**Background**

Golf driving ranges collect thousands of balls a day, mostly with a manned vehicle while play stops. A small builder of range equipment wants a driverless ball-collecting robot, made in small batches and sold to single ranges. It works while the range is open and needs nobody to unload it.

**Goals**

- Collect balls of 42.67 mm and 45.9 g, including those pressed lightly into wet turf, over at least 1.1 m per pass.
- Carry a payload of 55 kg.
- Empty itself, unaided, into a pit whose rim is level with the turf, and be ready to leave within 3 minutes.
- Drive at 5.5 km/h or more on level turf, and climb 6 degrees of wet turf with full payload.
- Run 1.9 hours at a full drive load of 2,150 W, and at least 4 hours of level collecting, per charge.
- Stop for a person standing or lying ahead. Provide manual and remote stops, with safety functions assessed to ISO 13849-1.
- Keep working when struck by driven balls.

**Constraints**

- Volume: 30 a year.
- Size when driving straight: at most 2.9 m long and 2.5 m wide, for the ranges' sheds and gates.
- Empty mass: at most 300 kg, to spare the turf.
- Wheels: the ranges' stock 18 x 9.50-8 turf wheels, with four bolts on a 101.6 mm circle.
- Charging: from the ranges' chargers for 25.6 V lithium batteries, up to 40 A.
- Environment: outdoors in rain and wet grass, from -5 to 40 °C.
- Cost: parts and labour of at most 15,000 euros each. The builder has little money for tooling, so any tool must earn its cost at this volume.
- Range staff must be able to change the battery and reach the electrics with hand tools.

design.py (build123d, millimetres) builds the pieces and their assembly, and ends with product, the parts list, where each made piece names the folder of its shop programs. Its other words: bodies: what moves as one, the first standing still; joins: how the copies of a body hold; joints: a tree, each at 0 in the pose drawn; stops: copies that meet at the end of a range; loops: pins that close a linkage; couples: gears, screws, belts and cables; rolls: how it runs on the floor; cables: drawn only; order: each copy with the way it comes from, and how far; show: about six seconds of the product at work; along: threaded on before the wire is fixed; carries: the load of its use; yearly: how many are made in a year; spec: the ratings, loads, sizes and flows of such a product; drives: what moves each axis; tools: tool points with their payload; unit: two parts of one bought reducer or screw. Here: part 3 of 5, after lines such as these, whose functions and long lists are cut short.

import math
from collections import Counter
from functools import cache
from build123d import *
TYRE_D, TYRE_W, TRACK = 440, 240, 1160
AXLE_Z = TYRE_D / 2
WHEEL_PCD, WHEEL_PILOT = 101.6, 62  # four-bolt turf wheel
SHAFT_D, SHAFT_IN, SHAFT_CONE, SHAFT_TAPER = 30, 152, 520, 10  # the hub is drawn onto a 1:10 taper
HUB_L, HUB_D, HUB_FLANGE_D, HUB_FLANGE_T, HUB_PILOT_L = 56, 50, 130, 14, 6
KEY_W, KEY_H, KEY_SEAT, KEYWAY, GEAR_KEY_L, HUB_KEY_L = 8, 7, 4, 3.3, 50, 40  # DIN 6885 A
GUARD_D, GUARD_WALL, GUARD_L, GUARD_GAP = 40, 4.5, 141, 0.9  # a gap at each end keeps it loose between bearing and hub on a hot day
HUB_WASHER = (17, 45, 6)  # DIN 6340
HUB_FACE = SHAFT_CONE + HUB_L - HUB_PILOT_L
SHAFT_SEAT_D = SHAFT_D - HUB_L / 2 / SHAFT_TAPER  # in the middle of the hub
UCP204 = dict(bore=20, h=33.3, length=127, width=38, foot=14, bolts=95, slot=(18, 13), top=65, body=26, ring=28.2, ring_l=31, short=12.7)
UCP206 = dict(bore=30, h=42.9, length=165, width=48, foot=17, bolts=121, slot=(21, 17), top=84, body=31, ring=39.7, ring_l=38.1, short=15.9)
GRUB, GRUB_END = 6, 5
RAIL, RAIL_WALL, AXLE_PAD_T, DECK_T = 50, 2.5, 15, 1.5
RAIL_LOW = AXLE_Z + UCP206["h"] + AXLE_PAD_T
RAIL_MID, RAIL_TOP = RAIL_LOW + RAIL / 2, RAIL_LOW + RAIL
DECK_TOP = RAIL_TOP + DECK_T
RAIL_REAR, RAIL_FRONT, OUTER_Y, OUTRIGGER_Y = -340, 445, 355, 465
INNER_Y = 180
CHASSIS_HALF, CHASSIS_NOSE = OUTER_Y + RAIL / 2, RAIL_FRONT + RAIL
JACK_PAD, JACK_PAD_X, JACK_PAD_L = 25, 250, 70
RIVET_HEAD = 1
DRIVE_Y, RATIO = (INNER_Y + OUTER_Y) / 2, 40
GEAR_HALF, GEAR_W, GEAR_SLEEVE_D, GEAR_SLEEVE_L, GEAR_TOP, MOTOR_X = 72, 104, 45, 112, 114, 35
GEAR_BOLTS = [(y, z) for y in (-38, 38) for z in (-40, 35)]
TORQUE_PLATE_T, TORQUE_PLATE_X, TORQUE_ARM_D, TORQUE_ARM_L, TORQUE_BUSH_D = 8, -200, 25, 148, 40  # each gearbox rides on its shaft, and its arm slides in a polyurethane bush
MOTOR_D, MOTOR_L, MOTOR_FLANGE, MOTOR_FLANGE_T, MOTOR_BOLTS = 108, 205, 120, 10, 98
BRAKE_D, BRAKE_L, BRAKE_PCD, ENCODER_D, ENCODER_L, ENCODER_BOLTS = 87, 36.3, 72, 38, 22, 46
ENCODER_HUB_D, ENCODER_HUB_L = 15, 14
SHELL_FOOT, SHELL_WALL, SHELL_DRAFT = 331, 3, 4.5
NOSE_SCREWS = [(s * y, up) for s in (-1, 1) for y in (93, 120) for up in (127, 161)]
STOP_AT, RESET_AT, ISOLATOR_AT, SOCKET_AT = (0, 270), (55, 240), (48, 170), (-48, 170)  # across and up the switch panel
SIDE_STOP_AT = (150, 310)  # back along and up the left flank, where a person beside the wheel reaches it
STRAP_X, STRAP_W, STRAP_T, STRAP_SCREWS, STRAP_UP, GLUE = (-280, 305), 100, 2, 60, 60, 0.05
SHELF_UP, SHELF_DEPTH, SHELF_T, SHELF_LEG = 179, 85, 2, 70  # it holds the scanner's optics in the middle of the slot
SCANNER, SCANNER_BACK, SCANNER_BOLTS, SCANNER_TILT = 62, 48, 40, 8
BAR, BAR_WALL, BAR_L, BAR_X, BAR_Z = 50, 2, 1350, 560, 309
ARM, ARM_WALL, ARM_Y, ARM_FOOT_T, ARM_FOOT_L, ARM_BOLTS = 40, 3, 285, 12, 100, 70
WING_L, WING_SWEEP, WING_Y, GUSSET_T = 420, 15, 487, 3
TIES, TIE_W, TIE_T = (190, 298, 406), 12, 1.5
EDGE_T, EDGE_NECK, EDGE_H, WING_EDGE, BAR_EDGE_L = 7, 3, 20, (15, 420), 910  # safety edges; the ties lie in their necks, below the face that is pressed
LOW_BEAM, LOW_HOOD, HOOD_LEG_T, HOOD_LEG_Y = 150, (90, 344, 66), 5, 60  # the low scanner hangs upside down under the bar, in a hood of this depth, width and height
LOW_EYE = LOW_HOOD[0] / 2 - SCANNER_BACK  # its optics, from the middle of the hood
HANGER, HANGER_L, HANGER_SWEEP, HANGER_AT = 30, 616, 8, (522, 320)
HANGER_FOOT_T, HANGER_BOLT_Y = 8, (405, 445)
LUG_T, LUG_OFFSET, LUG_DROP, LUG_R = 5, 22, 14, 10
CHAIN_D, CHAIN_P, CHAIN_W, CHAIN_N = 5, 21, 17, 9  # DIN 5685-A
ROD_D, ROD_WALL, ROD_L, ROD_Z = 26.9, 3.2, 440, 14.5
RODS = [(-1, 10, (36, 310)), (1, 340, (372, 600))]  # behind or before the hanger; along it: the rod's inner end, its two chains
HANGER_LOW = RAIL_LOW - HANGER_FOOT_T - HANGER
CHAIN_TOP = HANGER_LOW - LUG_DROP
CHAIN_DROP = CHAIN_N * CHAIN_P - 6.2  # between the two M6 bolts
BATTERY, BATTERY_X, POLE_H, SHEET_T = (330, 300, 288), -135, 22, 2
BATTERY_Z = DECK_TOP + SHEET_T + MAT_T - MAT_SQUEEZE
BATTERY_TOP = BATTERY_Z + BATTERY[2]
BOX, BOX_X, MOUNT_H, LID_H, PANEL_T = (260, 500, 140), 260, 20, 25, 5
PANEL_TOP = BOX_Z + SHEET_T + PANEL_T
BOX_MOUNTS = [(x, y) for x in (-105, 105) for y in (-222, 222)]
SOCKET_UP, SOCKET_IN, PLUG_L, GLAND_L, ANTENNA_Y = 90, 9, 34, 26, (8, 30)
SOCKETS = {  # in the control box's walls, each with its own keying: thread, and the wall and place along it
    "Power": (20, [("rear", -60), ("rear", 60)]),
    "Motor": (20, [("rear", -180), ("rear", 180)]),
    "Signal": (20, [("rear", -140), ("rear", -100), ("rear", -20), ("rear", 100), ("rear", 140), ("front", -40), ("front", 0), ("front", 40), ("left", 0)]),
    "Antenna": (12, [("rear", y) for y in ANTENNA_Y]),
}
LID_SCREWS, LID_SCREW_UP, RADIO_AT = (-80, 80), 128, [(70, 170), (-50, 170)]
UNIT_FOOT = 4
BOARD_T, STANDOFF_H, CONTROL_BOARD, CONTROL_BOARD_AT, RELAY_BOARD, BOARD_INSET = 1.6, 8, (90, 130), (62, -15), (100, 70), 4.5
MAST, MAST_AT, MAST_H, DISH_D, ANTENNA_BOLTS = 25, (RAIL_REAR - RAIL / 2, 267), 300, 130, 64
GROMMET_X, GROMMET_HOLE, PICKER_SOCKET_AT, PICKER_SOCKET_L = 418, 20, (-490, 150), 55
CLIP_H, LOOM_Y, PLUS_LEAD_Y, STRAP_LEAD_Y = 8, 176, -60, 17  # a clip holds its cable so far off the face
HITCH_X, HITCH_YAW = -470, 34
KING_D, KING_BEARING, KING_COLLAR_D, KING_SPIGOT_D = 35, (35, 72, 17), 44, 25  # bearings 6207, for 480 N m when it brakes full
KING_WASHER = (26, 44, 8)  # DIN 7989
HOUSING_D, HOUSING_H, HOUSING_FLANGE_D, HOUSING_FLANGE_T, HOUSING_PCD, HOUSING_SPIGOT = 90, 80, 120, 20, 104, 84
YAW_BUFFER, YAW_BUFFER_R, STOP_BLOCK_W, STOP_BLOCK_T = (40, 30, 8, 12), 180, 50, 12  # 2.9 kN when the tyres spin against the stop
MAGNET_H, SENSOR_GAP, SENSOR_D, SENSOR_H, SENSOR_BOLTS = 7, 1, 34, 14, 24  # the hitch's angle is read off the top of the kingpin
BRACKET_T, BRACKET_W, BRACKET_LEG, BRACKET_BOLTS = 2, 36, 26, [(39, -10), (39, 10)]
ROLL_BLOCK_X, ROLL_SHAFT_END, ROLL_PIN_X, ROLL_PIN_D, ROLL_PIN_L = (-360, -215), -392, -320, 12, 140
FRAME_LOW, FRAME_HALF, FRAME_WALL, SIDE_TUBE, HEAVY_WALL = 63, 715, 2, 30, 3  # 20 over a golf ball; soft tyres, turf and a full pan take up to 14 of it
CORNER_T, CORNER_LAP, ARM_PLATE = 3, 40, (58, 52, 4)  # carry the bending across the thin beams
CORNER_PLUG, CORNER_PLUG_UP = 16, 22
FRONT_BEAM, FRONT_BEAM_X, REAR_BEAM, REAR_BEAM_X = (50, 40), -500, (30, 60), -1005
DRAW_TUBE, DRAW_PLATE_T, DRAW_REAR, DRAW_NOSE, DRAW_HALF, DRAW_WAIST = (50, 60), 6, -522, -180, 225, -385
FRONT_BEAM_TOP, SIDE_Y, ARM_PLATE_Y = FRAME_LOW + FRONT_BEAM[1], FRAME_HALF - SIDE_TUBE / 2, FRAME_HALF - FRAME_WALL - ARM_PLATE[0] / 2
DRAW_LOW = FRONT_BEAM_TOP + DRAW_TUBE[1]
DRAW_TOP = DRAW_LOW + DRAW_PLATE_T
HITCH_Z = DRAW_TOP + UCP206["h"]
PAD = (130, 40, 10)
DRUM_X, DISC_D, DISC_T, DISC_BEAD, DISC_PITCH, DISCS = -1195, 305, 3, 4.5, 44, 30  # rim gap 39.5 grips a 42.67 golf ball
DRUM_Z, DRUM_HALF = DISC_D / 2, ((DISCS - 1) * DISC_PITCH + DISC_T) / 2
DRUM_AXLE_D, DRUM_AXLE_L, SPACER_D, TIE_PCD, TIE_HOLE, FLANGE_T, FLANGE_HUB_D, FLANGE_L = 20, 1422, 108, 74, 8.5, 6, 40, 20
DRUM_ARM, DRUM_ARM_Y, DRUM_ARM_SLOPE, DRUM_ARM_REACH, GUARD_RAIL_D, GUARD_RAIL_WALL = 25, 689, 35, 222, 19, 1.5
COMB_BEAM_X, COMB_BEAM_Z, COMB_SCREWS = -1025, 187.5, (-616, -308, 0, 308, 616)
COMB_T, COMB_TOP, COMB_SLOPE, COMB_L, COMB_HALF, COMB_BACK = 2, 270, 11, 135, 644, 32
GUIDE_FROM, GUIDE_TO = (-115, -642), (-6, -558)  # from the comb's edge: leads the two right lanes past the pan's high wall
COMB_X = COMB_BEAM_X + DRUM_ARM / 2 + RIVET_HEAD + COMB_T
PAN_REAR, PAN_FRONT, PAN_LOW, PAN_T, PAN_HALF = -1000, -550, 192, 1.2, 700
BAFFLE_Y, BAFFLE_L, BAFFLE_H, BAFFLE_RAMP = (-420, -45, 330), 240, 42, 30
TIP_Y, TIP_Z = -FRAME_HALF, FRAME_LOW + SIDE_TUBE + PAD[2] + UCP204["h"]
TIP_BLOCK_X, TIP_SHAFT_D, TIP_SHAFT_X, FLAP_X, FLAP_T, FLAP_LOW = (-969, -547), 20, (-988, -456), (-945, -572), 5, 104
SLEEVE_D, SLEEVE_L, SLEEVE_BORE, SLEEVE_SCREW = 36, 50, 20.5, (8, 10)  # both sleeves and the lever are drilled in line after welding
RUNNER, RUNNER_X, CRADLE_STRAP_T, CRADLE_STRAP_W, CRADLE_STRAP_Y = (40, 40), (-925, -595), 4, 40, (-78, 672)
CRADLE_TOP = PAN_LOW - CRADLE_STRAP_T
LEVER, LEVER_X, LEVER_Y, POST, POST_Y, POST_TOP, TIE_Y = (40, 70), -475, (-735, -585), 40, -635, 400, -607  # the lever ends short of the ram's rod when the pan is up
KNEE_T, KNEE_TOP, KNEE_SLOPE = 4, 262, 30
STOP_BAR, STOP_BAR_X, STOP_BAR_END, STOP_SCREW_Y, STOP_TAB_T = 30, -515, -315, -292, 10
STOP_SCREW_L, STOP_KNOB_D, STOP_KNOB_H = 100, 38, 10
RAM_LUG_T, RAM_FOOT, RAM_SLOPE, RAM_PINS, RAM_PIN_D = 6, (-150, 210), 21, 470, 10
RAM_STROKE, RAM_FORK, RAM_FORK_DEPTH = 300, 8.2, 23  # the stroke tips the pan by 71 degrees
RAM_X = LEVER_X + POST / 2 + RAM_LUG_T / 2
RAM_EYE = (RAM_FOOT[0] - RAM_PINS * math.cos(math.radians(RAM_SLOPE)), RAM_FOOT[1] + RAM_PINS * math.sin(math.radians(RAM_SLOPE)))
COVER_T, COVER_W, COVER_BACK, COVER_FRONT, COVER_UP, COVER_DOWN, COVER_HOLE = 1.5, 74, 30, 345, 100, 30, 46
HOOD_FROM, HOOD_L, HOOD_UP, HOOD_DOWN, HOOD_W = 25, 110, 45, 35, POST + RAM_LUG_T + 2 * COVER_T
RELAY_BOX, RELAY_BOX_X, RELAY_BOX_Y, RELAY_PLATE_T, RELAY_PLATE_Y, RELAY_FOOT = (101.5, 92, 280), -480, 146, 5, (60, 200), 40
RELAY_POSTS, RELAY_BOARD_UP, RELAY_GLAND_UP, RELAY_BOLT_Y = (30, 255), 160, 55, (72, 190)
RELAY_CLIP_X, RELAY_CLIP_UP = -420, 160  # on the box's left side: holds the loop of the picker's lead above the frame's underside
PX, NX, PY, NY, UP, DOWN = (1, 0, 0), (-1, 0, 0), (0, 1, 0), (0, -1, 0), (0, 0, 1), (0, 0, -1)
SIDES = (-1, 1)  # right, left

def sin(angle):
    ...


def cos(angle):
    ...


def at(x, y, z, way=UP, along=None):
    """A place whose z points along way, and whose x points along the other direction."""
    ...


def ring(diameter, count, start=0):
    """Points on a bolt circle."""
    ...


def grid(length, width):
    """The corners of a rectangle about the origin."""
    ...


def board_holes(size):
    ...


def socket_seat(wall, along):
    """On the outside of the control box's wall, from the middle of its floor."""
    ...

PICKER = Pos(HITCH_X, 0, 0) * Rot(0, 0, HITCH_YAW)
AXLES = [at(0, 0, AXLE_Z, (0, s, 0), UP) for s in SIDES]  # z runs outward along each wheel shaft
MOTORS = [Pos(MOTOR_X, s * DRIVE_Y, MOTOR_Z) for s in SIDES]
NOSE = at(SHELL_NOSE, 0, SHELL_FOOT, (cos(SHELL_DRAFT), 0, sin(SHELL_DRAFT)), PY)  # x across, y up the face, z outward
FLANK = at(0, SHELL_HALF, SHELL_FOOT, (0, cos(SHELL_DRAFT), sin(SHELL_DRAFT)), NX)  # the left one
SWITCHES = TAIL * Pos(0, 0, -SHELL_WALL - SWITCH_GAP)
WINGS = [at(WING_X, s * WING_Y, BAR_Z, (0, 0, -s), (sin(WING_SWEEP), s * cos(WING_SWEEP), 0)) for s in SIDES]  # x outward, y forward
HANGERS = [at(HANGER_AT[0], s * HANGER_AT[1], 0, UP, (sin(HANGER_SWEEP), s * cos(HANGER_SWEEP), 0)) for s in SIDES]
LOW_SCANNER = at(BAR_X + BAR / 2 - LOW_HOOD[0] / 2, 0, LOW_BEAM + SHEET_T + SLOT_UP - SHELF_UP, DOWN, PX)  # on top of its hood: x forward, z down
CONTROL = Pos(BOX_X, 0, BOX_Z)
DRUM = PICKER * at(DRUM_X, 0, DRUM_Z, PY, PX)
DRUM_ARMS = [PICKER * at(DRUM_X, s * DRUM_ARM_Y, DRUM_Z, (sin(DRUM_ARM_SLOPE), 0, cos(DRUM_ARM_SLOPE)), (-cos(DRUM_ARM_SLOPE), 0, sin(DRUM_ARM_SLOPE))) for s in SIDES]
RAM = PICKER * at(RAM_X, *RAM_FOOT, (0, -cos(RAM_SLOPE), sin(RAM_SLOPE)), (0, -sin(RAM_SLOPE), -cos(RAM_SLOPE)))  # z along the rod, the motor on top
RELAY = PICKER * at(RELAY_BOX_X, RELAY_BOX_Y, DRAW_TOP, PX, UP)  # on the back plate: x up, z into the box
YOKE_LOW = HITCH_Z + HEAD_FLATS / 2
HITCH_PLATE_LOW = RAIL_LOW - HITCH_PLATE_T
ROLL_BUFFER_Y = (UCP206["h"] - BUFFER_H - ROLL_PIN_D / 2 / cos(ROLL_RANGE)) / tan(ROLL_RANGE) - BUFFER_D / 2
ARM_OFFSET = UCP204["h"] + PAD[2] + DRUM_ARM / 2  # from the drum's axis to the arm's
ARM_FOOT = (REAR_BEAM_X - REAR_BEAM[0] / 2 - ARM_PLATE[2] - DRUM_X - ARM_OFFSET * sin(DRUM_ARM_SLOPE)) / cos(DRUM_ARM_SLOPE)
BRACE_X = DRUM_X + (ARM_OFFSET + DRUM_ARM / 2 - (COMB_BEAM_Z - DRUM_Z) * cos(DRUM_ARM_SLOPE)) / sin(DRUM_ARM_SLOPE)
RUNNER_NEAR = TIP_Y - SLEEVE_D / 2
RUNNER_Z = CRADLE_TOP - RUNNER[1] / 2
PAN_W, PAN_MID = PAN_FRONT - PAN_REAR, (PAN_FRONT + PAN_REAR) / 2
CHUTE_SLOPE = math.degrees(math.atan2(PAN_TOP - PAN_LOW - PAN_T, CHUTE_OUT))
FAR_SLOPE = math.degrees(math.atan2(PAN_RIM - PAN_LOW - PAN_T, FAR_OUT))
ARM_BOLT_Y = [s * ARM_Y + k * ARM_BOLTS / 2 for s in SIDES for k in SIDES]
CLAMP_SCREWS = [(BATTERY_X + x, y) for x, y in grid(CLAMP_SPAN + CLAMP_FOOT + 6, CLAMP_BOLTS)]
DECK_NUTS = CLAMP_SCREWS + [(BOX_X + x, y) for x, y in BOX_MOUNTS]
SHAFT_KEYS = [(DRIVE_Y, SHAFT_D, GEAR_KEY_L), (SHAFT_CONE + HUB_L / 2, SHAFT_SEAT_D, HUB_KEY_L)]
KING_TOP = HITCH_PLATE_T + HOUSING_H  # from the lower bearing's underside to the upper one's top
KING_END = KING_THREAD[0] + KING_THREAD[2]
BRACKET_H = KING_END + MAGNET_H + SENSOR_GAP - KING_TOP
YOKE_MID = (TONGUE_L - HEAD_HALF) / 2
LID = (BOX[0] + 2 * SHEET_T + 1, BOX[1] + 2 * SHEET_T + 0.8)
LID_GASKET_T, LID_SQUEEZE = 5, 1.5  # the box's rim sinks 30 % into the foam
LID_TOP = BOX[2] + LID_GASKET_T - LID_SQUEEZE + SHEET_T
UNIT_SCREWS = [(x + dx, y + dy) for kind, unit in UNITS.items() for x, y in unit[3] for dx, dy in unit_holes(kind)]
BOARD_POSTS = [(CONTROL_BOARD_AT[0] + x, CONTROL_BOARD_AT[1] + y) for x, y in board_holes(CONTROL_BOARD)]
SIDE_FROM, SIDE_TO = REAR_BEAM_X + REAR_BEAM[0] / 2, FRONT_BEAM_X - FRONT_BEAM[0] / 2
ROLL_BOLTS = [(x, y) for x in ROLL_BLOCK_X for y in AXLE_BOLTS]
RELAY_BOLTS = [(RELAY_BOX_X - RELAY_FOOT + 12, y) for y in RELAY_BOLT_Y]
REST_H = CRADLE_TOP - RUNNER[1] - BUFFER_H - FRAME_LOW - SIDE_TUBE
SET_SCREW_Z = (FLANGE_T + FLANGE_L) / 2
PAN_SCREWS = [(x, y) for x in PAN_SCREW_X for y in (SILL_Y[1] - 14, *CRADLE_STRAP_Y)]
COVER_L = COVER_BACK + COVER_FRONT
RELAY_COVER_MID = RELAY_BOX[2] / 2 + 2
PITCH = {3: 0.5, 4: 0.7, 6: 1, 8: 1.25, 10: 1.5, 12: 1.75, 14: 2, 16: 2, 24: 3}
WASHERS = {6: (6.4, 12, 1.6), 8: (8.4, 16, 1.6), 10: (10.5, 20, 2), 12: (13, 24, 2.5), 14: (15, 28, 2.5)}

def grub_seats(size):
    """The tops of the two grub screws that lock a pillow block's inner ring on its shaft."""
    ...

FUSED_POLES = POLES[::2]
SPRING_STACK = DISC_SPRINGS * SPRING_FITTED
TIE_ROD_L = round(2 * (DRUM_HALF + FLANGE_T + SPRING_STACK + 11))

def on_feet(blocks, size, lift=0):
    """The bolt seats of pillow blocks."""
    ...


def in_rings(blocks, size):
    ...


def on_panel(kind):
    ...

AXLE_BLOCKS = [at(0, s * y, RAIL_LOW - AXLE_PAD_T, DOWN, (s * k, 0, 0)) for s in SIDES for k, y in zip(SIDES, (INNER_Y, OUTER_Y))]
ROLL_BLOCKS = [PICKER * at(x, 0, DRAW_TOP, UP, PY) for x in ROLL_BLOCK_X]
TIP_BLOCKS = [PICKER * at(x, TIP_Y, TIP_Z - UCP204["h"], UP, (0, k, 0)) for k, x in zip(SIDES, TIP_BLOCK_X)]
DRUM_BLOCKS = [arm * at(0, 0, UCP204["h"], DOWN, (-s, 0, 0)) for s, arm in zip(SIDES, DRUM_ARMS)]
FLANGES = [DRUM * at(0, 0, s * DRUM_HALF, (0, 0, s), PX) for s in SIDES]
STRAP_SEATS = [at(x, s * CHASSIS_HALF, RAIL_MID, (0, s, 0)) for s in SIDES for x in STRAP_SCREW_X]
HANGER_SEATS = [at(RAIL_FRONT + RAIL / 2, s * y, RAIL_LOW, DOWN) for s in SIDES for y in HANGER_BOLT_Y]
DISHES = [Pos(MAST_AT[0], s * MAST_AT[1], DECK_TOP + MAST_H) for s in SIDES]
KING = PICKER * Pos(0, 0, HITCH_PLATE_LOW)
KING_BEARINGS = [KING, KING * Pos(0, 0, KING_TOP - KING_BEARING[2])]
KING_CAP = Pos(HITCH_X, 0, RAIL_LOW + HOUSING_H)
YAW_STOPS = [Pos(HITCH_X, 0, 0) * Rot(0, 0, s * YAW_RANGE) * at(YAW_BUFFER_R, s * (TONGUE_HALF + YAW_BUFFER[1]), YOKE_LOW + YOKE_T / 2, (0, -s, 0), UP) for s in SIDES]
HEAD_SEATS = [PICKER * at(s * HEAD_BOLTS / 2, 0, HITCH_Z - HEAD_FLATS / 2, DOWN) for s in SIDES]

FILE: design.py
PANEL = Pos(BOX_X, 0, PANEL_TOP)
BOX_SOCKETS = {kind: [CONTROL * socket_seat(*place) for place in row] for kind, (_, row) in SOCKETS.items()}
PLUS_POLE, CHARGE_POLE = [Pos(BATTERY_X + x, y, BATTERY_TOP + POLE_H) for x, y in FUSED_POLES]
STOPS = [SWITCHES * Pos(*STOP_AT, 0), FLANK * Pos(*SIDE_STOP_AT, 0)]
BAR_CLIPS = [at(BAR_X, s * y, BAR_Z - BAR / 2, DOWN, (0, s, 0)) for s in SIDES for y in (180, 320)]
DECK_CLIPS = [at(x, s * LOOM_Y, DECK_TOP, UP, NX) for s, row in zip(SIDES, ((-20, -270), (-20, -350))) for x in row]
STRAP_CLIP_X = (-250, -70)  # both leads ride on the clamp and swing aside with it when the battery is changed
PLUS_CLIPS = [at(x, -STRAP_LEAD_Y, BATTERY_TOP + SHEET_T, UP, PX) for x in STRAP_CLIP_X]
STOP_CLIPS = [at(x, STRAP_LEAD_Y, BATTERY_TOP + SHEET_T, UP, NX) for x in STRAP_CLIP_X[::-1]]
RELAY_CLIP = PICKER * at(RELAY_CLIP_X, RELAY_BOX_Y + RELAY_BOX[1] / 2, DRAW_TOP + RELAY_CLIP_UP, PY, NX)
SHELF = Pos((NOSE * Pos(0, SHELF_UP, -SHELL_WALL)).position) * Rot(0, SCANNER_TILT, 0)
HOOD = RAM * at(-HOOD_UP, -POST / 2, RAM_PINS + HOOD_FROM + HOOD_L / 2, PX, UP)
COVER = RAM * at(-COVER_UP, 0, COVER_L / 2 - COVER_BACK, PX, UP)
STOP_BAR_Z = RUNNER_Z - 4
SLEEVES = [PICKER * at(x - s * (RUNNER[0] + SLEEVE_L) / 2, TIP_Y, TIP_Z, PX, PY) for s, x in zip(SIDES, RUNNER_X)]  # at their middles, each against a runner
GUIDE_WAY = (Vector(GUIDE_TO) - Vector(GUIDE_FROM)).normalized()
HUNG = [(hanger, -s * side, start, chains) for s, hanger in zip(SIDES, HANGERS) for side, start, chains in RODS]
ROD_PLACES = [hanger * at(start, k * LUG_OFFSET, ROD_Z, PX) for hanger, k, start, chains in HUNG]
CHAINS = [hanger * at(x, k * LUG_OFFSET, 0, (k, 0, 0), (0, k, 0)) for hanger, k, start, chains in HUNG for x in chains]  # on the ground: y up, z along the bolts
PLACES = {
    # Chassis
    "Rear cross tube": [at(RAIL_REAR - RAIL / 2, -CHASSIS_HALF, RAIL_MID, UP, PY)],
    "Side rail": [at(RAIL_REAR, s * OUTER_Y, RAIL_MID, (0, 0, s), PX) for s in SIDES],
    "Inner rail": [Pos(RAIL_REAR, s * INNER_Y, RAIL_MID) for s in SIDES],
    "Front cross tube": [at(RAIL_FRONT + RAIL / 2, -OUTRIGGER_Y, RAIL_MID, UP, PY)],
    "Crush sleeve": [at(RAIL_FRONT, y, RAIL_MID, PX) for y in ARM_BOLT_Y],
    "Nut bar": [at(RAIL_FRONT + RAIL / 2, s * sum(HANGER_BOLT_Y) / 2, RAIL_LOW + RAIL_WALL, UP, PY) for s in SIDES],
    "Axle pad": [Pos(0, s * y, RAIL_LOW - AXLE_PAD_T) for s in SIDES for y in (INNER_Y, OUTER_Y)],
    "Jack pad": [at(JACK_PAD_X, s * (CHASSIS_HALF - 4), RAIL_LOW - JACK_PAD / 2, UP, (0, -s, 0)) for s in SIDES],
    "Torque plate": [at(TORQUE_PLATE_X - TORQUE_PLATE_T, s * DRIVE_Y, AXLE_Z, PX, PY) for s in SIDES],
    "Hitch plate": [Pos(HITCH_X, 0, HITCH_PLATE_LOW)],
    "Stop block": [stop * Pos(0, 0, -STOP_BLOCK_T) for stop in YAW_STOPS],
    "Deck": [Pos(0, 0, RAIL_TOP)],
    "Switch panel": [SWITCHES * Rot(0, 180, 0)],
    "Mast": [at(MAST_AT[0], s * MAST_AT[1], DECK_TOP, PY, UP) for s in SIDES],
    "Ground plane": DISHES,
    "Battery tray": [Pos(BATTERY_X, 0, DECK_TOP)],
    "Deck clinch nut": [at(x, y, RAIL_TOP, DOWN) for x, y in DECK_NUTS],
    "Rail rivet nut": STRAP_SEATS,
    "Yaw buffer": YAW_STOPS,
    "Deck grommet": [Pos(GROMMET_X, 0, RAIL_TOP)],
    "Picker socket": [at(*PICKER_SOCKET_AT, RAIL_TOP, DOWN)],
    "Picker socket nut": [Pos(*PICKER_SOCKET_AT, DECK_TOP)],
    "Cable clip": BAR_CLIPS + DECK_CLIPS + PLUS_CLIPS + STOP_CLIPS + [RELAY_CLIP],
    # Drives
    "Wheel shaft": AXLES,
    "Gearbox key": [axle * at(SHAFT_D / 2 - KEY_SEAT, 0, SHAFT_KEYS[0][0], PX, UP) for axle in AXLES],
    "Hub key": [axle * at(SHAFT_SEAT_D / 2 - KEY_SEAT, 0, SHAFT_KEYS[1][0], PX, UP) for axle in AXLES],
    "Gearbox case": [Pos(0, s * DRIVE_Y, AXLE_Z) for s in SIDES],
    "Gearbox output": [axle * Pos(0, 0, DRIVE_Y - GEAR_SLEEVE_L / 2) for axle in AXLES],
    "Gearbox pinion": MOTORS,
    "Gearbox spacer": [axle * at(0, 0, DRIVE_Y + s * GEAR_SLEEVE_L / 2, (0, 0, s)) for axle in AXLES for s in SIDES],
    "Torque arm foot": [at(-GEAR_HALF - TORQUE_PLATE_T, s * DRIVE_Y, AXLE_Z, PX, PY) for s in SIDES],
    "Torque arm": [at(-GEAR_HALF - 3, s * DRIVE_Y, AXLE_Z, NX) for s in SIDES],
    "Torque bush": [at(TORQUE_PLATE_X, s * DRIVE_Y, AXLE_Z, NX) for s in SIDES],
    "Gearbox screw": [at(-GEAR_HALF - TORQUE_PLATE_T, s * DRIVE_Y + y, AXLE_Z + z, NX) for s in SIDES for y, z in GEAR_BOLTS],
    "Axle block": AXLE_BLOCKS,
    "Axle block ring": AXLE_BLOCKS,
    "Axle block grub screw": in_rings(AXLE_BLOCKS, UCP206),
    "Axle block washer": on_feet(AXLE_BLOCKS, UCP206),
    "Axle block bolt": on_feet(AXLE_BLOCKS, UCP206, WASHERS[14][2]),
    "Motor stator": MOTORS,
    "Motor armature": MOTORS,
    "Motor screw": [motor * Pos(x, y, MOTOR_FLANGE_T) for motor in MOTORS for x, y in grid(MOTOR_BOLTS, MOTOR_BOLTS)],
    "Brake disc": [motor * Pos(0, 0, MOTOR_L + 0.1) for motor in MOTORS],
    "Brake body": [motor * Pos(0, 0, MOTOR_L) for motor in MOTORS],
    "Brake screw": [motor * Pos(x, y, MOTOR_L + BRAKE_L) for motor in MOTORS for x, y in ring(BRAKE_PCD, 3, 60)],
    "Encoder hub": [motor * Pos(0, 0, MOTOR_L + BRAKE_L + 2) for motor in MOTORS],
    "Encoder set screw": [motor * at(7, 0, MOTOR_L + BRAKE_L + 2 + ENCODER_HUB_L / 2, PX) for motor in MOTORS],
    "Encoder body": [motor * Pos(0, 0, MOTOR_L + BRAKE_L) for motor in MOTORS],
    "Encoder screw": [motor * Pos(x, y, MOTOR_L + BRAKE_L + 2) for motor in MOTORS for x, y in ring(ENCODER_BOLTS, 2, 90)],
    "Grass guard": [axle * Pos(0, 0, SHAFT_CONE - GUARD_L - GUARD_GAP) for axle in AXLES],
    "Wheel hub": [axle * Pos(0, 0, SHAFT_CONE) for axle in AXLES],
    "Hub washer": [axle * Pos(0, 0, SHAFT_CONE + HUB_L) for axle in AXLES],

    "Hub nut": [axle * Pos(0, 0, SHAFT_CONE + HUB_L + HUB_WASHER[2]) for axle in AXLES],
    "Rim": [axle * Pos(0, 0, TRACK / 2) for axle in AXLES],
    "Tyre": [axle * Pos(0, 0, TRACK / 2) for axle in AXLES],
    "Wheel bolt": [axle * Pos(x, y, HUB_FACE + 4) for axle in AXLES for x, y in ring(WHEEL_PCD, 4, 45)],
    # Hitch
    "Kingpin housing": [Pos(HITCH_X, 0, RAIL_LOW)],
    "Housing screw": [at(HITCH_X + x, y, HITCH_PLATE_LOW, DOWN) for x, y in ring(HOUSING_PCD, 6, 30)],
    "Kingpin outer ring": KING_BEARINGS,
    "Kingpin inner ring": KING_BEARINGS,
    "Kingpin spacer": [KING * Pos(0, 0, KING_BEARING[2])],
    "Kingpin": [KING],
    "Kingpin washer": [KING * Pos(0, 0, KING_TOP)],
    "Kingpin nut": [KING * Pos(0, 0, KING_TOP + KING_WASHER[2])],
    "Magnet screw": [KING * Pos(0, 0, KING_END)],
    "Sensor bracket": [KING_CAP],
    "Bracket screw": [KING_CAP * Pos(x, y, BRACKET_T) for x, y in BRACKET_BOLTS],
    "Angle sensor": [KING_CAP * Pos(0, 0, BRACKET_H + BRACKET_T)],
    "Sensor screw": [KING_CAP * at(0, s * SENSOR_BOLTS / 2, BRACKET_H, DOWN) for s in SIDES],
    "Yoke web": [PICKER * Pos(YOKE_MID, 0, YOKE_LOW)],
    "Roll shaft": [PICKER * at(0, 0, HITCH_Z, NX, UP)],
    "Hitch washer": HEAD_SEATS,
    "Hitch bolt": [seat * Pos(0, 0, WASHERS[14][2]) for seat in HEAD_SEATS],
    "Roll stop pin": [PICKER * at(ROLL_PIN_X, -ROLL_PIN_L / 2, HITCH_Z, PY)],
    "Roll block": ROLL_BLOCKS,
    "Roll block ring": ROLL_BLOCKS,
    "Roll block grub screw": in_rings(ROLL_BLOCKS, UCP206),
    "Roll block washer": on_feet(ROLL_BLOCKS, UCP206),
    "Roll block bolt": on_feet(ROLL_BLOCKS, UCP206, WASHERS[14][2]),
    "Roll block nut": [PICKER * at(x, y, DRAW_LOW, DOWN) for x, y in ROLL_BOLTS],
    "Roll buffer": [PICKER * Pos(ROLL_PIN_X, s * ROLL_BUFFER_Y, DRAW_TOP) for s in SIDES],
    # Battery and control box
    "Battery mat": [Pos(BATTERY_X, 0, DECK_TOP + SHEET_T)],
    "Battery": [Pos(BATTERY_X, 0, BATTERY_Z)],
    "Battery fuse": [PLUS_POLE],
    "Charge fuse": [CHARGE_POLE],
    "Pole screw": [pole * Pos(0, 0, 6) for pole in (PLUS_POLE, CHARGE_POLE)],
    "Battery clamp": [Pos(BATTERY_X, 0, DECK_TOP)],
    "Clamp screw": [Pos(x, y, DECK_TOP + SHEET_T) for x, y in CLAMP_SCREWS],
    "Box mount": [Pos(BOX_X + x, y, DECK_TOP) for x, y in BOX_MOUNTS],
    "Control box": [CONTROL],
    "Box clinch nut": [CONTROL * at(x, s * (BOX[1] / 2 - SHEET_T), LID_SCREW_UP, (0, -s, 0)) for s in SIDES for x in LID_SCREWS],
    "Power socket": BOX_SOCKETS["Power"],
    "Power plug": BOX_SOCKETS["Power"],
    "Motor socket": BOX_SOCKETS["Motor"],
    "Motor plug": BOX_SOCKETS["Motor"],
    "Signal socket": BOX_SOCKETS["Signal"],
    "Signal plug": BOX_SOCKETS["Signal"],
    "Antenna socket": BOX_SOCKETS["Antenna"],
    "Antenna plug": BOX_SOCKETS["Antenna"],
    "Box socket nut": [seat * at(0, 0, -SHEET_T, DOWN) for kind in ("Power", "Motor", "Signal") for seat in BOX_SOCKETS[kind]],
    "Antenna socket nut": [seat * at(0, 0, -SHEET_T, DOWN) for seat in BOX_SOCKETS["Antenna"]],
    "Control panel": [CONTROL * Pos(0, 0, SHEET_T)],
    "Panel screw": [PANEL * Pos(x, y, 0) for x, y in BOX_MOUNTS],
    "Motor driver": on_panel("driver"),
    "Contactor": on_panel("contactor"),
    "Branch fuse": on_panel("fuse"),
    "Minus bar": on_panel("earth bar"),
    "Converter": on_panel("converter"),
    "Computer": on_panel("computer"),
    "Safety controller": on_panel("safety"),
    "Stop receiver": on_panel("receiver"),
    "Unit screw": [PANEL * Pos(x, y, UNIT_FOOT) for x, y in UNIT_SCREWS],
    "Board standoff": [PANEL * Pos(x, y, 0) for x, y in BOARD_POSTS],
    "Control board": [PANEL * Pos(*CONTROL_BOARD_AT, STANDOFF_H)],
    "Board screw": [PANEL * Pos(x, y, STANDOFF_H + BOARD_T) for x, y in BOARD_POSTS],
    "Lid gasket": [CONTROL * Pos(0, 0, BOX[2] - LID_SQUEEZE)],
    "Control box lid": [CONTROL * at(0, 0, LID_TOP, DOWN, PX)],
    "Lid screw": [CONTROL * at(x, s * LID[1] / 2, LID_SCREW_UP, (0, s, 0)) for s in SIDES for x in LID_SCREWS],
    "Radio antenna": [CONTROL * Pos(x, y, LID_TOP) for x, y in RADIO_AT],
    "Radio antenna nut": [CONTROL * at(x, y, LID_TOP - SHEET_T, DOWN) for x, y in RADIO_AT],
    "Satellite antenna": [dish * Pos(0, 0, SHEET_T) for dish in DISHES],
    "Antenna screw": [dish * at(x, y, 0, DOWN) for dish in DISHES for x, y in ring(ANTENNA_BOLTS, 2)],
    # Switch panel
    "Stop button": STOPS,
    "Stop contacts": STOPS,
    "Reset button": [SWITCHES * Pos(*RESET_AT, 0)],
    "Reset contacts": [SWITCHES * Pos(*RESET_AT, 0)],
    "Panel nut": [SWITCHES * at(*place, -SHEET_T, DOWN) for place in (STOP_AT, RESET_AT)] + [SWITCHES * Pos(*ISOLATOR_AT, 0), STOPS[1] * at(0, 0, -SHELL_WALL, DOWN)],
    "Isolator": [SWITCHES * Pos(*ISOLATOR_AT, 0)],
    "Isolator knob": [SWITCHES * Pos(*ISOLATOR_AT, 0)],
    "Charging socket": [SWITCHES * Pos(*SOCKET_AT, 0)],
    "Socket nut": [SWITCHES * at(*SOCKET_AT, -SHEET_T, DOWN)],
    # Shell
    "Shell": [Pos()],
    "Shell strap": [at(x, s * CHASSIS_HALF, RAIL_MID, UP, (0, s, 0)) for s in SIDES for x in STRAP_X],
    "Strap screw": [seat * Pos(0, 0, RIVET_HEAD + STRAP_T) for seat in STRAP_SEATS],
    "Scanner shelf": [SHELF],
    "Shelf screw": [NOSE * Pos(y, up, 0) for y, up in NOSE_SCREWS],
    "Shelf nut": [NOSE * at(y, up, -SHELL_WALL - SHELF_T, DOWN) for y, up in NOSE_SCREWS],
    "Scanner": [SHELF * Pos(-SCANNER_BACK, 0, 0), LOW_SCANNER * Pos(LOW_EYE, 0, SHEET_T)],
    "Scanner screw": [SHELF * at(-SCANNER_BACK, s * SCANNER_BOLTS / 2, -SHELF_T, DOWN) for s in SIDES] + [LOW_SCANNER * at(LOW_EYE, s * SCANNER_BOLTS / 2, 0, DOWN) for s in SIDES],
    # Front bar and drag rods
    "Front bar": [at(BAR_X, -BAR_L / 2, BAR_Z, UP, PY)],
    "Bar arm": [Pos(CHASSIS_NOSE + ARM_FOOT_T, s * ARM_Y, RAIL_MID + 2) for s in SIDES],
    "Arm foot": [at(CHASSIS_NOSE, s * ARM_Y, RAIL_MID, PX, PY) for s in SIDES],
    "Arm screw": [at(RAIL_FRONT, y, RAIL_MID, NX) for y in ARM_BOLT_Y],
    "Hood leg": [at(BAR_X, s * HOOD_LEG_Y - HOOD_LEG_T / 2, (BAR_Z - BAR / 2 + LOW_SCANNER.position.Z) / 2, PY, UP) for s in SIDES],
    "Scanner hood": [LOW_SCANNER],
    "Wing": WINGS,
    "Wing cap": [wing * at(0, 0, 0, NX, PY) for wing in WINGS],
    "Wing gusset": [at(0, 0, BAR_Z + k * (BAR + GUSSET_T) / 2 - s * GUSSET_T / 2, (0, 0, s), PX) for s in SIDES for k in SIDES],
    "Wing plug": [wing * at(WING_L, 0, 0, PX, PY) for wing in WINGS],
    "Bar plug": [at(BAR_X, s * BAR_L / 2, BAR_Z, (0, s, 0), PX) for s in SIDES],
    "Bumper strip": [wing * at(0, BAR / 2, 0, PY, PX) for wing in WINGS],
    "Middle strip": [at(BAR_X + BAR / 2, -BAR_EDGE_L / 2, BAR_Z, PX, PY)],
    "Wing tie": [wing * Pos(x, 0, 0) for wing in WINGS for x in TIES],
    "Hanger": [hanger * Pos(0, 0, HANGER_LOW + HANGER / 2) for hanger in HANGERS],
    "Hanger foot": [Pos(RAIL_FRONT + RAIL / 2, s * sum(HANGER_BOLT_Y) / 2, HANGER_LOW + HANGER) for s in SIDES],
    "Hanger screw": [seat * Pos(0, 0, HANGER_FOOT_T) for seat in HANGER_SEATS],
    "Hanger lug": [link * Pos(-LUG_OFFSET, HANGER_LOW, 3) for link in CHAINS],
    "Chain": [link * at(0, CHAIN_TOP + 3, 0, PY, PX) for link in CHAINS],
    "Chain bolt": [link * at(0, CHAIN_TOP, -3, DOWN) for link in CHAINS],
    "Chain nut": [link * Pos(0, CHAIN_TOP, 3 + LUG_T) for link in CHAINS],
    "Drag rod": ROD_PLACES,
    "Rod lug": [link * Pos(0, ROD_Z, CHAIN_D / 2) for link in CHAINS],
    "Rod bolt": [link * at(0, CHAIN_TOP - CHAIN_DROP, -CHAIN_D / 2, DOWN) for link in CHAINS],
    "Rod nut": [link * Pos(0, CHAIN_TOP - CHAIN_DROP, CHAIN_D / 2 + LUG_T) for link in CHAINS],
    # Picker frame
    "Front beam": [PICKER * at(FRONT_BEAM_X, -FRAME_HALF, FRAME_LOW + FRONT_BEAM[1] / 2, UP, PY)],
    "Rear beam": [PICKER * at(REAR_BEAM_X, -FRAME_HALF, FRAME_LOW + REAR_BEAM[1] / 2, UP, PY)],
    "Side tube": [PICKER * Pos(SIDE_FROM, s * SIDE_Y, FRAME_LOW + SIDE_TUBE / 2) for s in SIDES],
    "Front corner plate": [PICKER * at(FRONT_BEAM_X, s * (FRAME_HALF + CORNER_T / 2) + CORNER_T / 2, FRAME_LOW, NY, PX) for s in SIDES],
    "Rear corner plate": [PICKER * at(REAR_BEAM_X, s * (FRAME_HALF + CORNER_T / 2) + CORNER_T / 2, FRAME_LOW, NY, PX) for s in SIDES],
    "Corner plug": [PICKER * at(FRONT_BEAM_X, s * (FRAME_HALF + CORNER_T), FRAME_LOW + CORNER_PLUG_UP, (0, s, 0)) for s in SIDES],
    "Arm plate": [PICKER * at(REAR_BEAM_X - REAR_BEAM[0] / 2, s * ARM_PLATE_Y, FRAME_LOW + REAR_BEAM[1] - ARM_PLATE[1] - 1, NX, NY) for s in SIDES],
    "Block pad": [block * Pos(0, 0, -PAD[2]) for block in TIP_BLOCKS + DRUM_BLOCKS],
    "Drum arm": [arm * Pos(-ARM_FOOT, 0, ARM_OFFSET) for arm in DRUM_ARMS],
    "Arm brace": [PICKER * Pos(BRACE_X, s * DRUM_ARM_Y, COMB_BEAM_Z) for s in SIDES],
    "Comb beam": [PICKER * at(COMB_BEAM_X, -DRUM_ARM_Y - DRUM_ARM / 2, COMB_BEAM_Z, UP, PY)],
    "Guard rail": [DRUM_ARMS[0] * at(DRUM_ARM_REACH - 14, -DRUM_ARM / 2, ARM_OFFSET, NY)],
    "Draw tube": [PICKER * Pos(DRAW_REAR + 4, 0, DRAW_LOW - DRAW_TUBE[1] / 2)],
    "Draw gusset": [PICKER * at(0, s * (DRAW_HALF - 9) + LUG_T / 2, 0, NY, PX) for s in SIDES],
    "Draw cheek": [PICKER * at(0, s * (DRAW_TUBE[0] + LUG_T) / 2 + LUG_T / 2, 0, NY, PX) for s in SIDES],
    "Draw plate": [PICKER * Pos(0, 0, DRAW_LOW)],
    "Ram lug": [PICKER * at(RAM_X - RAM_LUG_T / 2, *RAM_FOOT, PX, PY)],
    "Rest post": [PICKER * Pos(x, SIDE_Y, FRAME_LOW + SIDE_TUBE) for x in RUNNER_X],
    "Rest buffer": [PICKER * Pos(x, SIDE_Y, FRAME_LOW + SIDE_TUBE + REST_H) for x in RUNNER_X],
    # Drum and comb
    "Drum axle": [DRUM * Pos(0, 0, -DRUM_AXLE_L / 2)],
    "Picking disc": [DRUM * Pos(0, 0, k * DISC_PITCH - DRUM_HALF) for k in range(DISCS - 1)],
    "End disc": [DRUM * at(0, 0, DRUM_HALF, DOWN, PX)],
    "Drum flange": FLANGES,
    "Flange set screw": [FLANGES[0] * at(-FLANGE_HUB_D / 2, 0, SET_SCREW_Z, NX)],
    "Tie rod": [DRUM * Pos(x, y, TIE_ROD_L / 2) for x, y in ring(TIE_PCD, 3)],
    "Disc springs": [flange * Pos(x, y, FLANGE_T) for flange in FLANGES for x, y in ring(TIE_PCD, 3)],
    "Tie rod nut": [flange * Pos(x, y, FLANGE_T + SPRING_STACK) for flange in FLANGES for x, y in ring(TIE_PCD, 3)],
    "Drum block": DRUM_BLOCKS,
    "Drum block ring": DRUM_BLOCKS,
    "Drum block grub screw": in_rings(DRUM_BLOCKS, UCP204),
    "Drum block washer": on_feet(DRUM_BLOCKS, UCP204),
    "Drum block bolt": on_feet(DRUM_BLOCKS, UCP204, WASHERS[10][2]),
    "Comb": [PICKER * Pos(COMB_X, 0, COMB_TOP)],
    "Comb cheek": [PICKER * at(COMB_X, s * (COMB_HALF + COMB_T / 2) + COMB_T / 2, 0, NY, PX) for s in SIDES],
    "Comb guide": [PICKER * at(COMB_X + GUIDE_FROM[0], GUIDE_FROM[1], 0, (GUIDE_WAY.Y, -GUIDE_WAY.X, 0), GUIDE_WAY)],
    "Comb rivet nut": [PICKER * at(COMB_BEAM_X + DRUM_ARM / 2, y, COMB_BEAM_Z, PX) for y in COMB_SCREWS],
    "Comb screw": [PICKER * at(COMB_X, y, COMB_BEAM_Z, PX) for y in COMB_SCREWS],
    # Pan, cradle and ram
    "Tipping block": TIP_BLOCKS,
    "Tipping block ring": TIP_BLOCKS,
    "Tipping block grub screw": in_rings(TIP_BLOCKS, UCP204),
    "Tipping block washer": on_feet(TIP_BLOCKS, UCP204),
    "Tipping block bolt": on_feet(TIP_BLOCKS, UCP204, WASHERS[10][2]),
    "Tipping shaft": [PICKER * at(TIP_SHAFT_X[0], TIP_Y, TIP_Z, PX, PY)],
    "Sleeve set screw": [middle * at(TIP_SHAFT_D / 2 + SLEEVE_SCREW[1], 0, 0, PX) for middle in SLEEVES],
    "Hinge sleeve": [middle * Pos(0, 0, -SLEEVE_L / 2) for middle in SLEEVES],
    "Hinge plate": [PICKER * at(0, RUNNER_NEAR, 0, NY, PX)],
    "Runner": [PICKER * at(x, RUNNER_NEAR, RUNNER_Z, UP, PY) for x in RUNNER_X],
    "Runner tie": [PICKER * Pos(RUNNER_X[0] + RUNNER[0] / 2, s * TIE_Y, RUNNER_Z) for s in SIDES],
    "Lever tie": [PICKER * Pos(RUNNER_X[1] + RUNNER[0] / 2, TIE_Y, RUNNER_Z)],
    "Lever": [PICKER * at(LEVER_X, LEVER_Y[0], CRADLE_TOP - LEVER[1] / 2, UP, PY)],
    "Lever cap": [PICKER * at(LEVER_X, LEVER_Y[0], CRADLE_TOP - LEVER[1] / 2, NY, PX)],
    "Sill": [PICKER * Pos(0, 0, CRADLE_TOP)],
    "Cradle strap": [PICKER * Pos(PAN_MID, y, CRADLE_TOP) for y in CRADLE_STRAP_Y],
    "Lever post": [PICKER * at(LEVER_X, POST_Y, CRADLE_TOP, PY, UP)],
    "Knee plate": [PICKER * at(0, LEVER_Y[0], 0, NY, PX)],
    "Knee brace": [PICKER * at(LEVER_X, LEVER_Y[0], KNEE_TOP - 30, (0, -sin(KNEE_SLOPE), cos(KNEE_SLOPE)), (0, cos(KNEE_SLOPE), sin(KNEE_SLOPE)))],
    "Eye lug": [PICKER * at(RAM_X - RAM_LUG_T / 2, *RAM_EYE, PX, PY)],
    "Lever hood": [HOOD],
    "Lever hood side": [HOOD * at(0, COVER_T - HOOD_W / 2, 0, NY, PX)],
    "Stop bar": [PICKER * at(STOP_BAR_X, TIE_Y + RUNNER[0] / 2, STOP_BAR_Z, UP, PY)],
    "Stop tab": [PICKER * at(STOP_BAR_X, STOP_SCREW_Y, STOP_BAR_Z + STOP_BAR / 2 - STOP_TAB_T, UP, PY)],
    "Stop screw": [PICKER * Pos(STOP_BAR_X, STOP_SCREW_Y, FRONT_BEAM_TOP + STOP_SCREW_L)],
    "Stop screw nut": [PICKER * at(STOP_BAR_X, STOP_SCREW_Y, STOP_BAR_Z + (STOP_BAR - STOP_TAB_T + s * STOP_TAB_T) / 2, (0, 0, s)) for s in SIDES],
    "Pan": [PICKER * Pos(PAN_MID, 0, PAN_LOW)],
    "Chute": [PICKER * at(PAN_MID, -PAN_HALF, PAN_LOW + PAN_T, (0, sin(CHUTE_SLOPE), cos(CHUTE_SLOPE)), (0, -cos(CHUTE_SLOPE), sin(CHUTE_SLOPE)))],
    "Pan end": [PICKER * at(PAN_MID, PAN_HALF, PAN_LOW + PAN_T, (0, -sin(FAR_SLOPE), cos(FAR_SLOPE)), (0, cos(FAR_SLOPE), sin(FAR_SLOPE)))],
    "Baffle": [PICKER * at(PAN_MID, y, PAN_LOW + PAN_T, UP, PY) for y in BAFFLE_Y],
    "Pan screw": [PICKER * Pos(x, y, PAN_LOW + PAN_T) for x, y in PAN_SCREWS],
    "Pan nut": [PICKER * at(x, y, CRADLE_TOP, DOWN) for x, y in PAN_SCREWS],
    "Ram housing": [RAM],
    "Ram rod": [RAM],
    "Ram cover": [COVER],
    "Ram cover side": [COVER * at(0, COVER_T - COVER_W / 2, 0, NY, PX)],
    "Ram grommet": [RAM * Pos(0, 0, COVER_FRONT - COVER_T)],
    "Ram spacer": [RAM * at(0, s * 14.15, 0, (0, s, 0)) for s in SIDES],
    "Foot pin": [RAM * at(0, COVER_W / 2, 0, PY)],
    "Eye pin": [RAM * at(0, 12.5, RAM_PINS, PY)],
    "Pin clip": [RAM * at(0, -COVER_W / 2 - 0.52, 0, NY, PX), RAM * at(0, -12.82, RAM_PINS, NY, NX)],
    # Relay box
    "Relay plate": [PICKER * Pos(RELAY_BOX_X, sum(RELAY_PLATE_Y) / 2, DRAW_TOP)],
    "Relay plate screw": [PICKER * Pos(x, y, DRAW_TOP + RELAY_PLATE_T) for x, y in RELAY_BOLTS],
    "Relay gland": [RELAY * at(RELAY_GLAND_UP, s * 20, -RELAY_PLATE_T, DOWN, PX) for s in SIDES],
    "Relay gland nut": [RELAY * Pos(RELAY_GLAND_UP, s * 20, 0) for s in SIDES],
    "Relay standoff": [RELAY * Pos(RELAY_BOARD_UP + x, y, 0) for x, y in board_holes(RELAY_BOARD)],
    "Relay board": [RELAY * Pos(RELAY_BOARD_UP, 0, STANDOFF_H)],
    "Relay board screw": [RELAY * Pos(RELAY_BOARD_UP + x, y, STANDOFF_H + BOARD_T) for x, y in board_holes(RELAY_BOARD)],
    "Cover standoff": [RELAY * Pos(up, 0, 0) for up in RELAY_POSTS],
    "Standoff screw": [RELAY * at(up, 0, -RELAY_PLATE_T, DOWN) for up in RELAY_POSTS],
    "Relay gasket": [RELAY],
    "Relay cover": [RELAY * at(RELAY_COVER_MID, 0, RELAY_BOX[0], DOWN, PX)],
    "Relay cover screw": [RELAY * Pos(up, 0, RELAY_BOX[0]) for up in RELAY_POSTS],
}


def copies(name, piece):
    return [place * piece for place in PLACES[name]]


# ---- Materials, finishes and bought units
STEEL, S355, C45, GEAR_STEEL, BALL_STEEL = "mild steel S235", "structural steel S355", "steel C45", "case-hardening steel 16MnCr5", "bearing steel 100Cr6"
ALLOY_STEEL = "alloy steel 42CrMo4"  # bought quenched and tempered
ALUMINIUM, TUBE_ALUMINIUM, SHEET_ALUMINIUM = "aluminium 6061-T6", "aluminium 6063-T6", "aluminium 5052-H32"
BLACK, GREEN, BROWN, PALE, BLOCK_PAINT = "#2b2d31 paint", "#2f6259 paint", "#6a5a52 paint", "#e6e8e6 paint", "#76898c paint"
ZINC, BRIGHT, DISC_GREEN, COMB_FINISH = "zinc steel", "bright steel", "#48686a plastic", "stainless steel"
STAINLESS = ("stainless steel 304", "stainless steel")
GEARBOX = "hypoid gearbox 40:1, 180 N m, hollow shaft 30, with lip seals"
MOTOR = "permanent-magnet DC motor 24 V 800 W, 3000 rpm, 2.55 N m"
BRAKE = "spring-applied brake 4 N m, 24 V 20 W, bore 11, with hand release"
ENCODER = "incremental encoder 5 V, 1024 pulses, bore 6"
WHEEL = "turf wheel, pneumatic tyre 18 x 9.50-8 on a steel rim, 4 holes on 101.6"
BLOCK_30 = "pillow block bearing UCP206 with two grub screws"
BLOCK_20 = "pillow block bearing UCP204 with two grub screws"
ACTUATOR = f"electric linear actuator 24 V, 6000 N, 5 mm/s, stroke {RAM_STROKE}, self-locking, with end switches and position potentiometer"
KING_BALLS = "deep groove ball bearing 6207-2RS, 35 x 72 x 17"
ANGLE_SENSOR = "contactless angle sensor 5 V, IP67, with its magnet screw M8"
RESET = "push button 22 mm, one NO contact, 6 A"
CONNECTORS = {"Power": "one pole, 125 A", "Motor": "two poles, 60 A", "Signal": "twelve poles, 5 A", "Antenna": "coaxial"}
STOP = "emergency stop switch 22 mm, mushroom head, turn to release, two NC contacts, 6 A"
ISOLATOR = "battery isolator switch 200 A 48 V, 22 mm"


def made(folder, material, finish):
    return {"folder": folder, "material": material, "finish": finish}


def bought(name, material=None, finish=None, grams=None, threads=None, **more):
    given = {"bought": name, "material": material, "finish": finish, "grams": grams, "threads": threads, **more}
    return {key: value for key, value in given.items() if value}


def point(frame, x=0, y=0, z=0):
    return list((frame * Pos(x, y, z)).position)


def way(frame, direction=UP):
    return list((frame * Pos(*direction)).position - frame.position)


def male(size, start, end, pitch=None):
    return {"male": True, "d": size, "pitch": pitch or PITCH[size], "from": [0, 0, start], "to": [0, 0, end]}


def female(size, mouth, way, depth, pitch=None):
    return {"male": False, "d": size, "pitch": pitch or PITCH[size], "from": list(mouth), "to": list(Vector(mouth) + Vector(way) * depth)}


def flange_bolt(size, length, grams):
    return bought(f"hex flange bolt M{size} x {length}, class 8.8, zinc plated, DIN 6921", "steel, class 8.8", ZINC, grams, [male(size, -1, -length)])


def connector(kind, half, grams):
    """The socket or the plug of a pair."""
    size = SOCKETS[kind][0]
    pitch = 1.5 if size > 12 else 1
    threads = [male(size, 0, -SOCKET_IN, pitch), male(size, 14, 5, pitch)] if half == "socket" else [female(size, (0, 0, 6), UP, 8, pitch)]
    return bought(f"keyed bulkhead connector M{size}, {CONNECTORS[kind]}, IP67, socket with its cable plug", "PA6, brass contacts", "black plastic", grams, threads)


def grub_threads(size):
    proud = size["bore"] / 2 + GRUB - size["ring"] / 2
    return [female(GRUB, point(seat, z=-proud), way(seat, DOWN), GRUB - proud) for seat in grub_seats(size)]


GEARBOX_THREADS = [female(8, (-GEAR_HALF, y, z), PX, 18) for y, z in GEAR_BOLTS] + [female(8, (MOTOR_X + x, y, GEAR_TOP), DOWN, 12) for x, y in grid(MOTOR_BOLTS, MOTOR_BOLTS)]
RIVET_NUT = bought("blind rivet nut M6, flat head 13, for walls to 3", "steel", ZINC, 4.2, [female(6, (0, 0, -5), DOWN, 8.9)])
PLUG_50 = bought("ribbed tube plug 50 x 50, soft", "TPE", "white plastic", 16)
NUT_M12 = bought("panel nut M12 x 1", "brass C360", "nickel", 3, [female(12, (0, 0, 0), UP, 4, 1)])
BUFFER = bought("rubber buffer 20 x 15, M6 stud", "rubber NR", "black rubber", 12, [male(6, 0, -10)])
NUT_M20 = bought("panel nut M20 x 1.5", "PA6", "black plastic", 2, [female(20, (0, 0, 0), UP, 5, 1.5)])
STANDOFF = bought("hexagon standoff M3 x 8, male and female", "brass C360", "nickel", 1.6, [male(3, 0, -4), female(3, (0, 0, STANDOFF_H), DOWN, 6.5)])


def each(*names):
    """All copies of these pieces."""
    return [f"{name}-{k + 1}" for name in names for k in range(len(PLACES[name]))]


def share(number, count, *names):
    """Of each piece's copies, the share with that number."""
    return [copy for name in names for k, copy in enumerate(each(name)) if k * count // len(PLACES[name]) == number]


def pairs(first, second, how):
    """Joins each copy of the more numerous piece to its copy of the other."""
    a, b = each(first), each(second)
    count = max(len(a), len(b))
    return [[a[k * len(a) // count], b[k * len(b) // count], how] for k in range(count)]


def welds(*chains):
    return [join for first, second in chains for join in pairs(first, second, "weld")]


def put(copies, direction=None, travel=60, **more):
    copies = each(copies) if isinstance(copies, str) else copies
    return {"put": copies, **({"from": list(direction), "travel": travel} if direction else {}), **more}


def fit(name, travel=30, direction=UP, only=None):
    """Steps that bring the copies in along their own axes."""
    steps = {}
    for copy, place in zip(each(name), PLACES[name]):
        if only is None or copy in only:
            steps.setdefault(tuple(round(v, 4) + 0 for v in way(place, direction)), []).append(copy)
    return [put(copies, heading, travel) for heading, copies in steps.items()]


def group(name, *steps):
    return {"group": name, "steps": [step for item in steps for step in (item if isinstance(item, list) else [item])]}


def towed(direction):
    return way(PICKER, direction)


def hinge(name, on, moves, frame, direction=UP, **more):
    return {"name": name, "type": "hinge", "on": on, "moves": moves, "at": point(frame), "axis": way(frame, direction), **more}


HANDS = ("right", "left")
ROD_NAMES = [f"{hand} {which} rod" for hand in HANDS for which in ("inner", "outer")]
TRAILING = {name: math.copysign(10, way(CHAINS[2 * k])[1]) for k, name in enumerate(ROD_NAMES)}  # the rods swing back as it drives

# ---- Order of assembly. Screws in tapped holes go in with thread locker. Until the picker is bolted on, the tractor rests on stands under its jack pads and its rear cross tube.
def block(name, number):
    """The parts of one pillow block."""
    return share(number, len(PLACES[f"{name} block"]), f"{name} block", f"{name} block ring", f"{name} block grub screw")


def drive_steps(k):
    out, hand = (0, SIDES[k], 0), HANDS[k]
    inward, mine = (0, -SIDES[k], 0), lambda *names: share(k, 2, *names)
    return [
        group(f"{hand} axle", put(mine("Wheel shaft")), put(mine("Gearbox key"), UP, 20), put(mine("Gearbox case", "Gearbox output", "Gearbox pinion"), inward, 180),
              put(mine("Gearbox spacer")[:1], inward, 70), put(mine("Gearbox spacer")[1:], out, 300), put(block("Axle", 2 * k), inward, 70), put(block("Axle", 2 * k + 1), out, 290)),
        group(f"{hand} torque arm", put(mine("Torque arm foot")), put(mine("Torque arm"), NX, 20)), put(mine("Torque bush"), PX, 20), put([f"@{hand} torque arm"], PX, 40),
        put([f"@{hand} axle"], DOWN, 170),
    ]


def wheel_steps(k):
    out, mine = (0, SIDES[k], 0), lambda *names: share(k, 2, *names)
    return [put(mine("Motor stator", "Motor armature"), UP, 60), put(mine("Grass guard"), out, 240), put(mine("Hub key"), UP, 20), put(mine("Wheel hub"), out, 100), put(mine("Hub washer"), out, 40),
            put(mine("Hub nut"), out, 40), put(mine("Rim", "Tyre"), out, 160)]


def hanger_steps(k):
    hand = HANDS[k]
    return [group(f"{hand} hanger", put(share(k, 2, "Hanger")), put(share(k, 2, "Hanger foot"), UP, 20), put(share(k, 2, "Hanger lug"), DOWN, 20)), put([f"@{hand} hanger"], DOWN, 40)]


def rod_steps(k):
    lugs, chains, bolts, nuts = [share(k, 4, name) for name in ("Rod lug", "Chain", "Rod bolt", "Rod nut")]
    side = way(CHAINS[2 * k], DOWN)
    return [group(ROD_NAMES[k], put(share(k, 4, "Drag rod")), put(lugs, UP, 30), put(chains, side, 20), put(bolts, side, 25), put(nuts, way(CHAINS[2 * k]), 15)), put([f"@{ROD_NAMES[k]}"], way(CHAINS[2 * k], PX), 80)]


PAST_PANEL = [[0, 0, 13], [10, 0, 0], [0, 0, 75], [45, 0, 0], [0, 0, 320]]  # the switch panel leans over the kingpin housing
ORDER = [
    put("Rear cross tube"), put(each("Side rail", "Inner rail"), UP), put("Front cross tube", PX), put("Crush sleeve", PX), *[put([bar], (0, s, 0), 90) for s, bar in zip(SIDES, each("Nut bar"))],
    put("Torque plate", DOWN), put(each("Axle pad", "Jack pad"), DOWN, 30),
    group("hitch plate", put("Hitch plate"), put("Stop block", DOWN, 20)), put(["@hitch plate"], DOWN, 30),
    group("deck", put("Deck"), put("Deck clinch nut", DOWN, 10)), put(["@deck"], UP), put(each("Mast", "Battery tray", "Switch panel"), UP), put("Ground plane", UP, 20),
    *fit("Rail rivet nut"), *fit("Yaw buffer", 20), put("Deck grommet", UP, 15), *fit("Picker socket"), *fit("Picker socket nut"),
    group("front bar", put("Front bar"), put("Bar arm", NX), put("Arm foot", NX), put("Hood leg", DOWN, 20), put("Scanner hood", DOWN, 20), put(["Wing gusset-1", "Wing gusset-3"], DOWN, 20), put("Wing", UP), put("Wing cap", UP), put(["Wing gusset-2", "Wing gusset-4"], UP, 20),
          fit("Wing plug"), fit("Bar plug", 20), fit("Bumper strip"), fit("Middle strip"), put("Wing tie", in_place="tied")),
    put(["@front bar"], PX), *fit("Arm screw", 70),
    *drive_steps(0), *drive_steps(1), *fit("Axle block washer"), *fit("Axle block bolt", 50), *fit("Gearbox screw"),
    *wheel_steps(0), *wheel_steps(1), *fit("Wheel bolt"), *fit("Motor screw"),
    *fit("Brake disc", 70), *fit("Brake body", 70), *fit("Brake screw", 55), *fit("Encoder hub"), *fit("Encoder set screw", 8), *fit("Encoder body"), *fit("Encoder screw"),
    group("kingpin housing", put("Kingpin housing"), put(share(0, 2, "Kingpin outer ring", "Kingpin inner ring"), DOWN, 25), put("Kingpin spacer", UP, 80), put(share(1, 2, "Kingpin outer ring", "Kingpin inner ring"), UP, 25)),
    put(["@kingpin housing"], path=PAST_PANEL), *fit("Housing screw", 40),
    group("yoke", put("Yoke web"), put("Kingpin", UP, 30)), put(["@yoke"], DOWN, 140), *fit("Kingpin washer", 320), *fit("Kingpin nut", 320), *fit("Magnet screw", 20),
    group("angle sensor", put("Sensor bracket"), fit("Angle sensor"), fit("Sensor screw", 15)), put(["@angle sensor"], UP, 320), *fit("Bracket screw", 20),
    *fit("Stop button", only=["Stop button-1"]), *fit("Reset button"), *fit("Isolator", 220, DOWN), *fit("Panel nut", 160, only=each("Panel nut")[:-1]), *fit("Stop contacts", 160, DOWN, ["Stop contacts-1"]), *fit("Reset contacts", 160, DOWN),
    *fit("Isolator knob"), *fit("Charging socket", 40), *fit("Socket nut", 200),
    put("Battery mat", UP), put("Battery", UP), put("Battery clamp", UP, 320), *fit("Clamp screw"), *fit("Box mount"), *fit("Satellite antenna"), *fit("Antenna screw"),
    group("panel", put("Control panel"), put(each("Motor driver", "Contactor", "Branch fuse", "Minus bar", "Converter", "Computer", "Safety controller", "Stop receiver", "Board standoff"), UP, 20), fit("Unit screw"), put("Control board", UP), fit("Board screw")),
    group("control box", put("Control box"), fit("Box clinch nut", 10), put(["@panel"], UP, 150), *[fit(f"{kind} socket", 20) for kind in SOCKETS], fit("Box socket nut", 12), fit("Antenna socket nut", 12)),
    put(["@control box"], UP), *fit("Panel screw"), *[step for kind in SOCKETS for step in fit(f"{kind} plug", 15)],
    group("lid", put("Control box lid"), put("Lid gasket", DOWN, 30), fit("Radio antenna"), fit("Radio antenna nut")), put(["@lid"], UP), *fit("Lid screw"),
    *fit("Cable clip", 10, only=each("Cable clip")[:-1]), *fit("Battery fuse"), *fit("Charge fuse"), *fit("Pole screw"),
    *hanger_steps(0), *hanger_steps(1), *fit("Hanger screw"), *[step for k in range(4) for step in rod_steps(k)], *fit("Chain bolt", 25), *fit("Chain nut", 15),
    *fit("Scanner", 60, only=["Scanner-2"]), *fit("Scanner screw", only=each("Scanner screw")[2:]),
    group("scanner", put("Scanner shelf"), fit("Scanner", 60, only=["Scanner-1"]), fit("Scanner screw", only=each("Scanner screw")[:2])),
    group("shell", put("Shell"), fit("Shell strap", 30, NX), put(["@scanner"], NX), fit("Shelf screw"), fit("Shelf nut"),
          fit("Stop button", only=["Stop button-2"]), fit("Panel nut", only=each("Panel nut")[-1:]), fit("Stop contacts", 30, DOWN, ["Stop contacts-2"])),
    put(["@shell"], UP, 420), *fit("Strap screw"),
    group("drum", put("Drum axle"), put(["Drum flange-1"], towed(NY), 90), put("Tie rod", towed(NY), TIE_ROD_L), *[put([disc], towed(PY), DRUM_AXLE_L) for disc in each("Picking disc", "End disc")],
          put(["Drum flange-2"], towed(PY), 90), fit("Disc springs"), fit("Tie rod nut"), fit("Flange set screw"), *[put(block("Drum", k), towed((0, s, 0)), 60) for k, s in enumerate(SIDES)]),
    group("comb", put("Comb"), put("Comb cheek", UP, 100), put("Comb guide", UP, 100)),
    group("pan", put("Pan"), put(each("Chute", "Pan end", "Baffle"), UP, 160)),
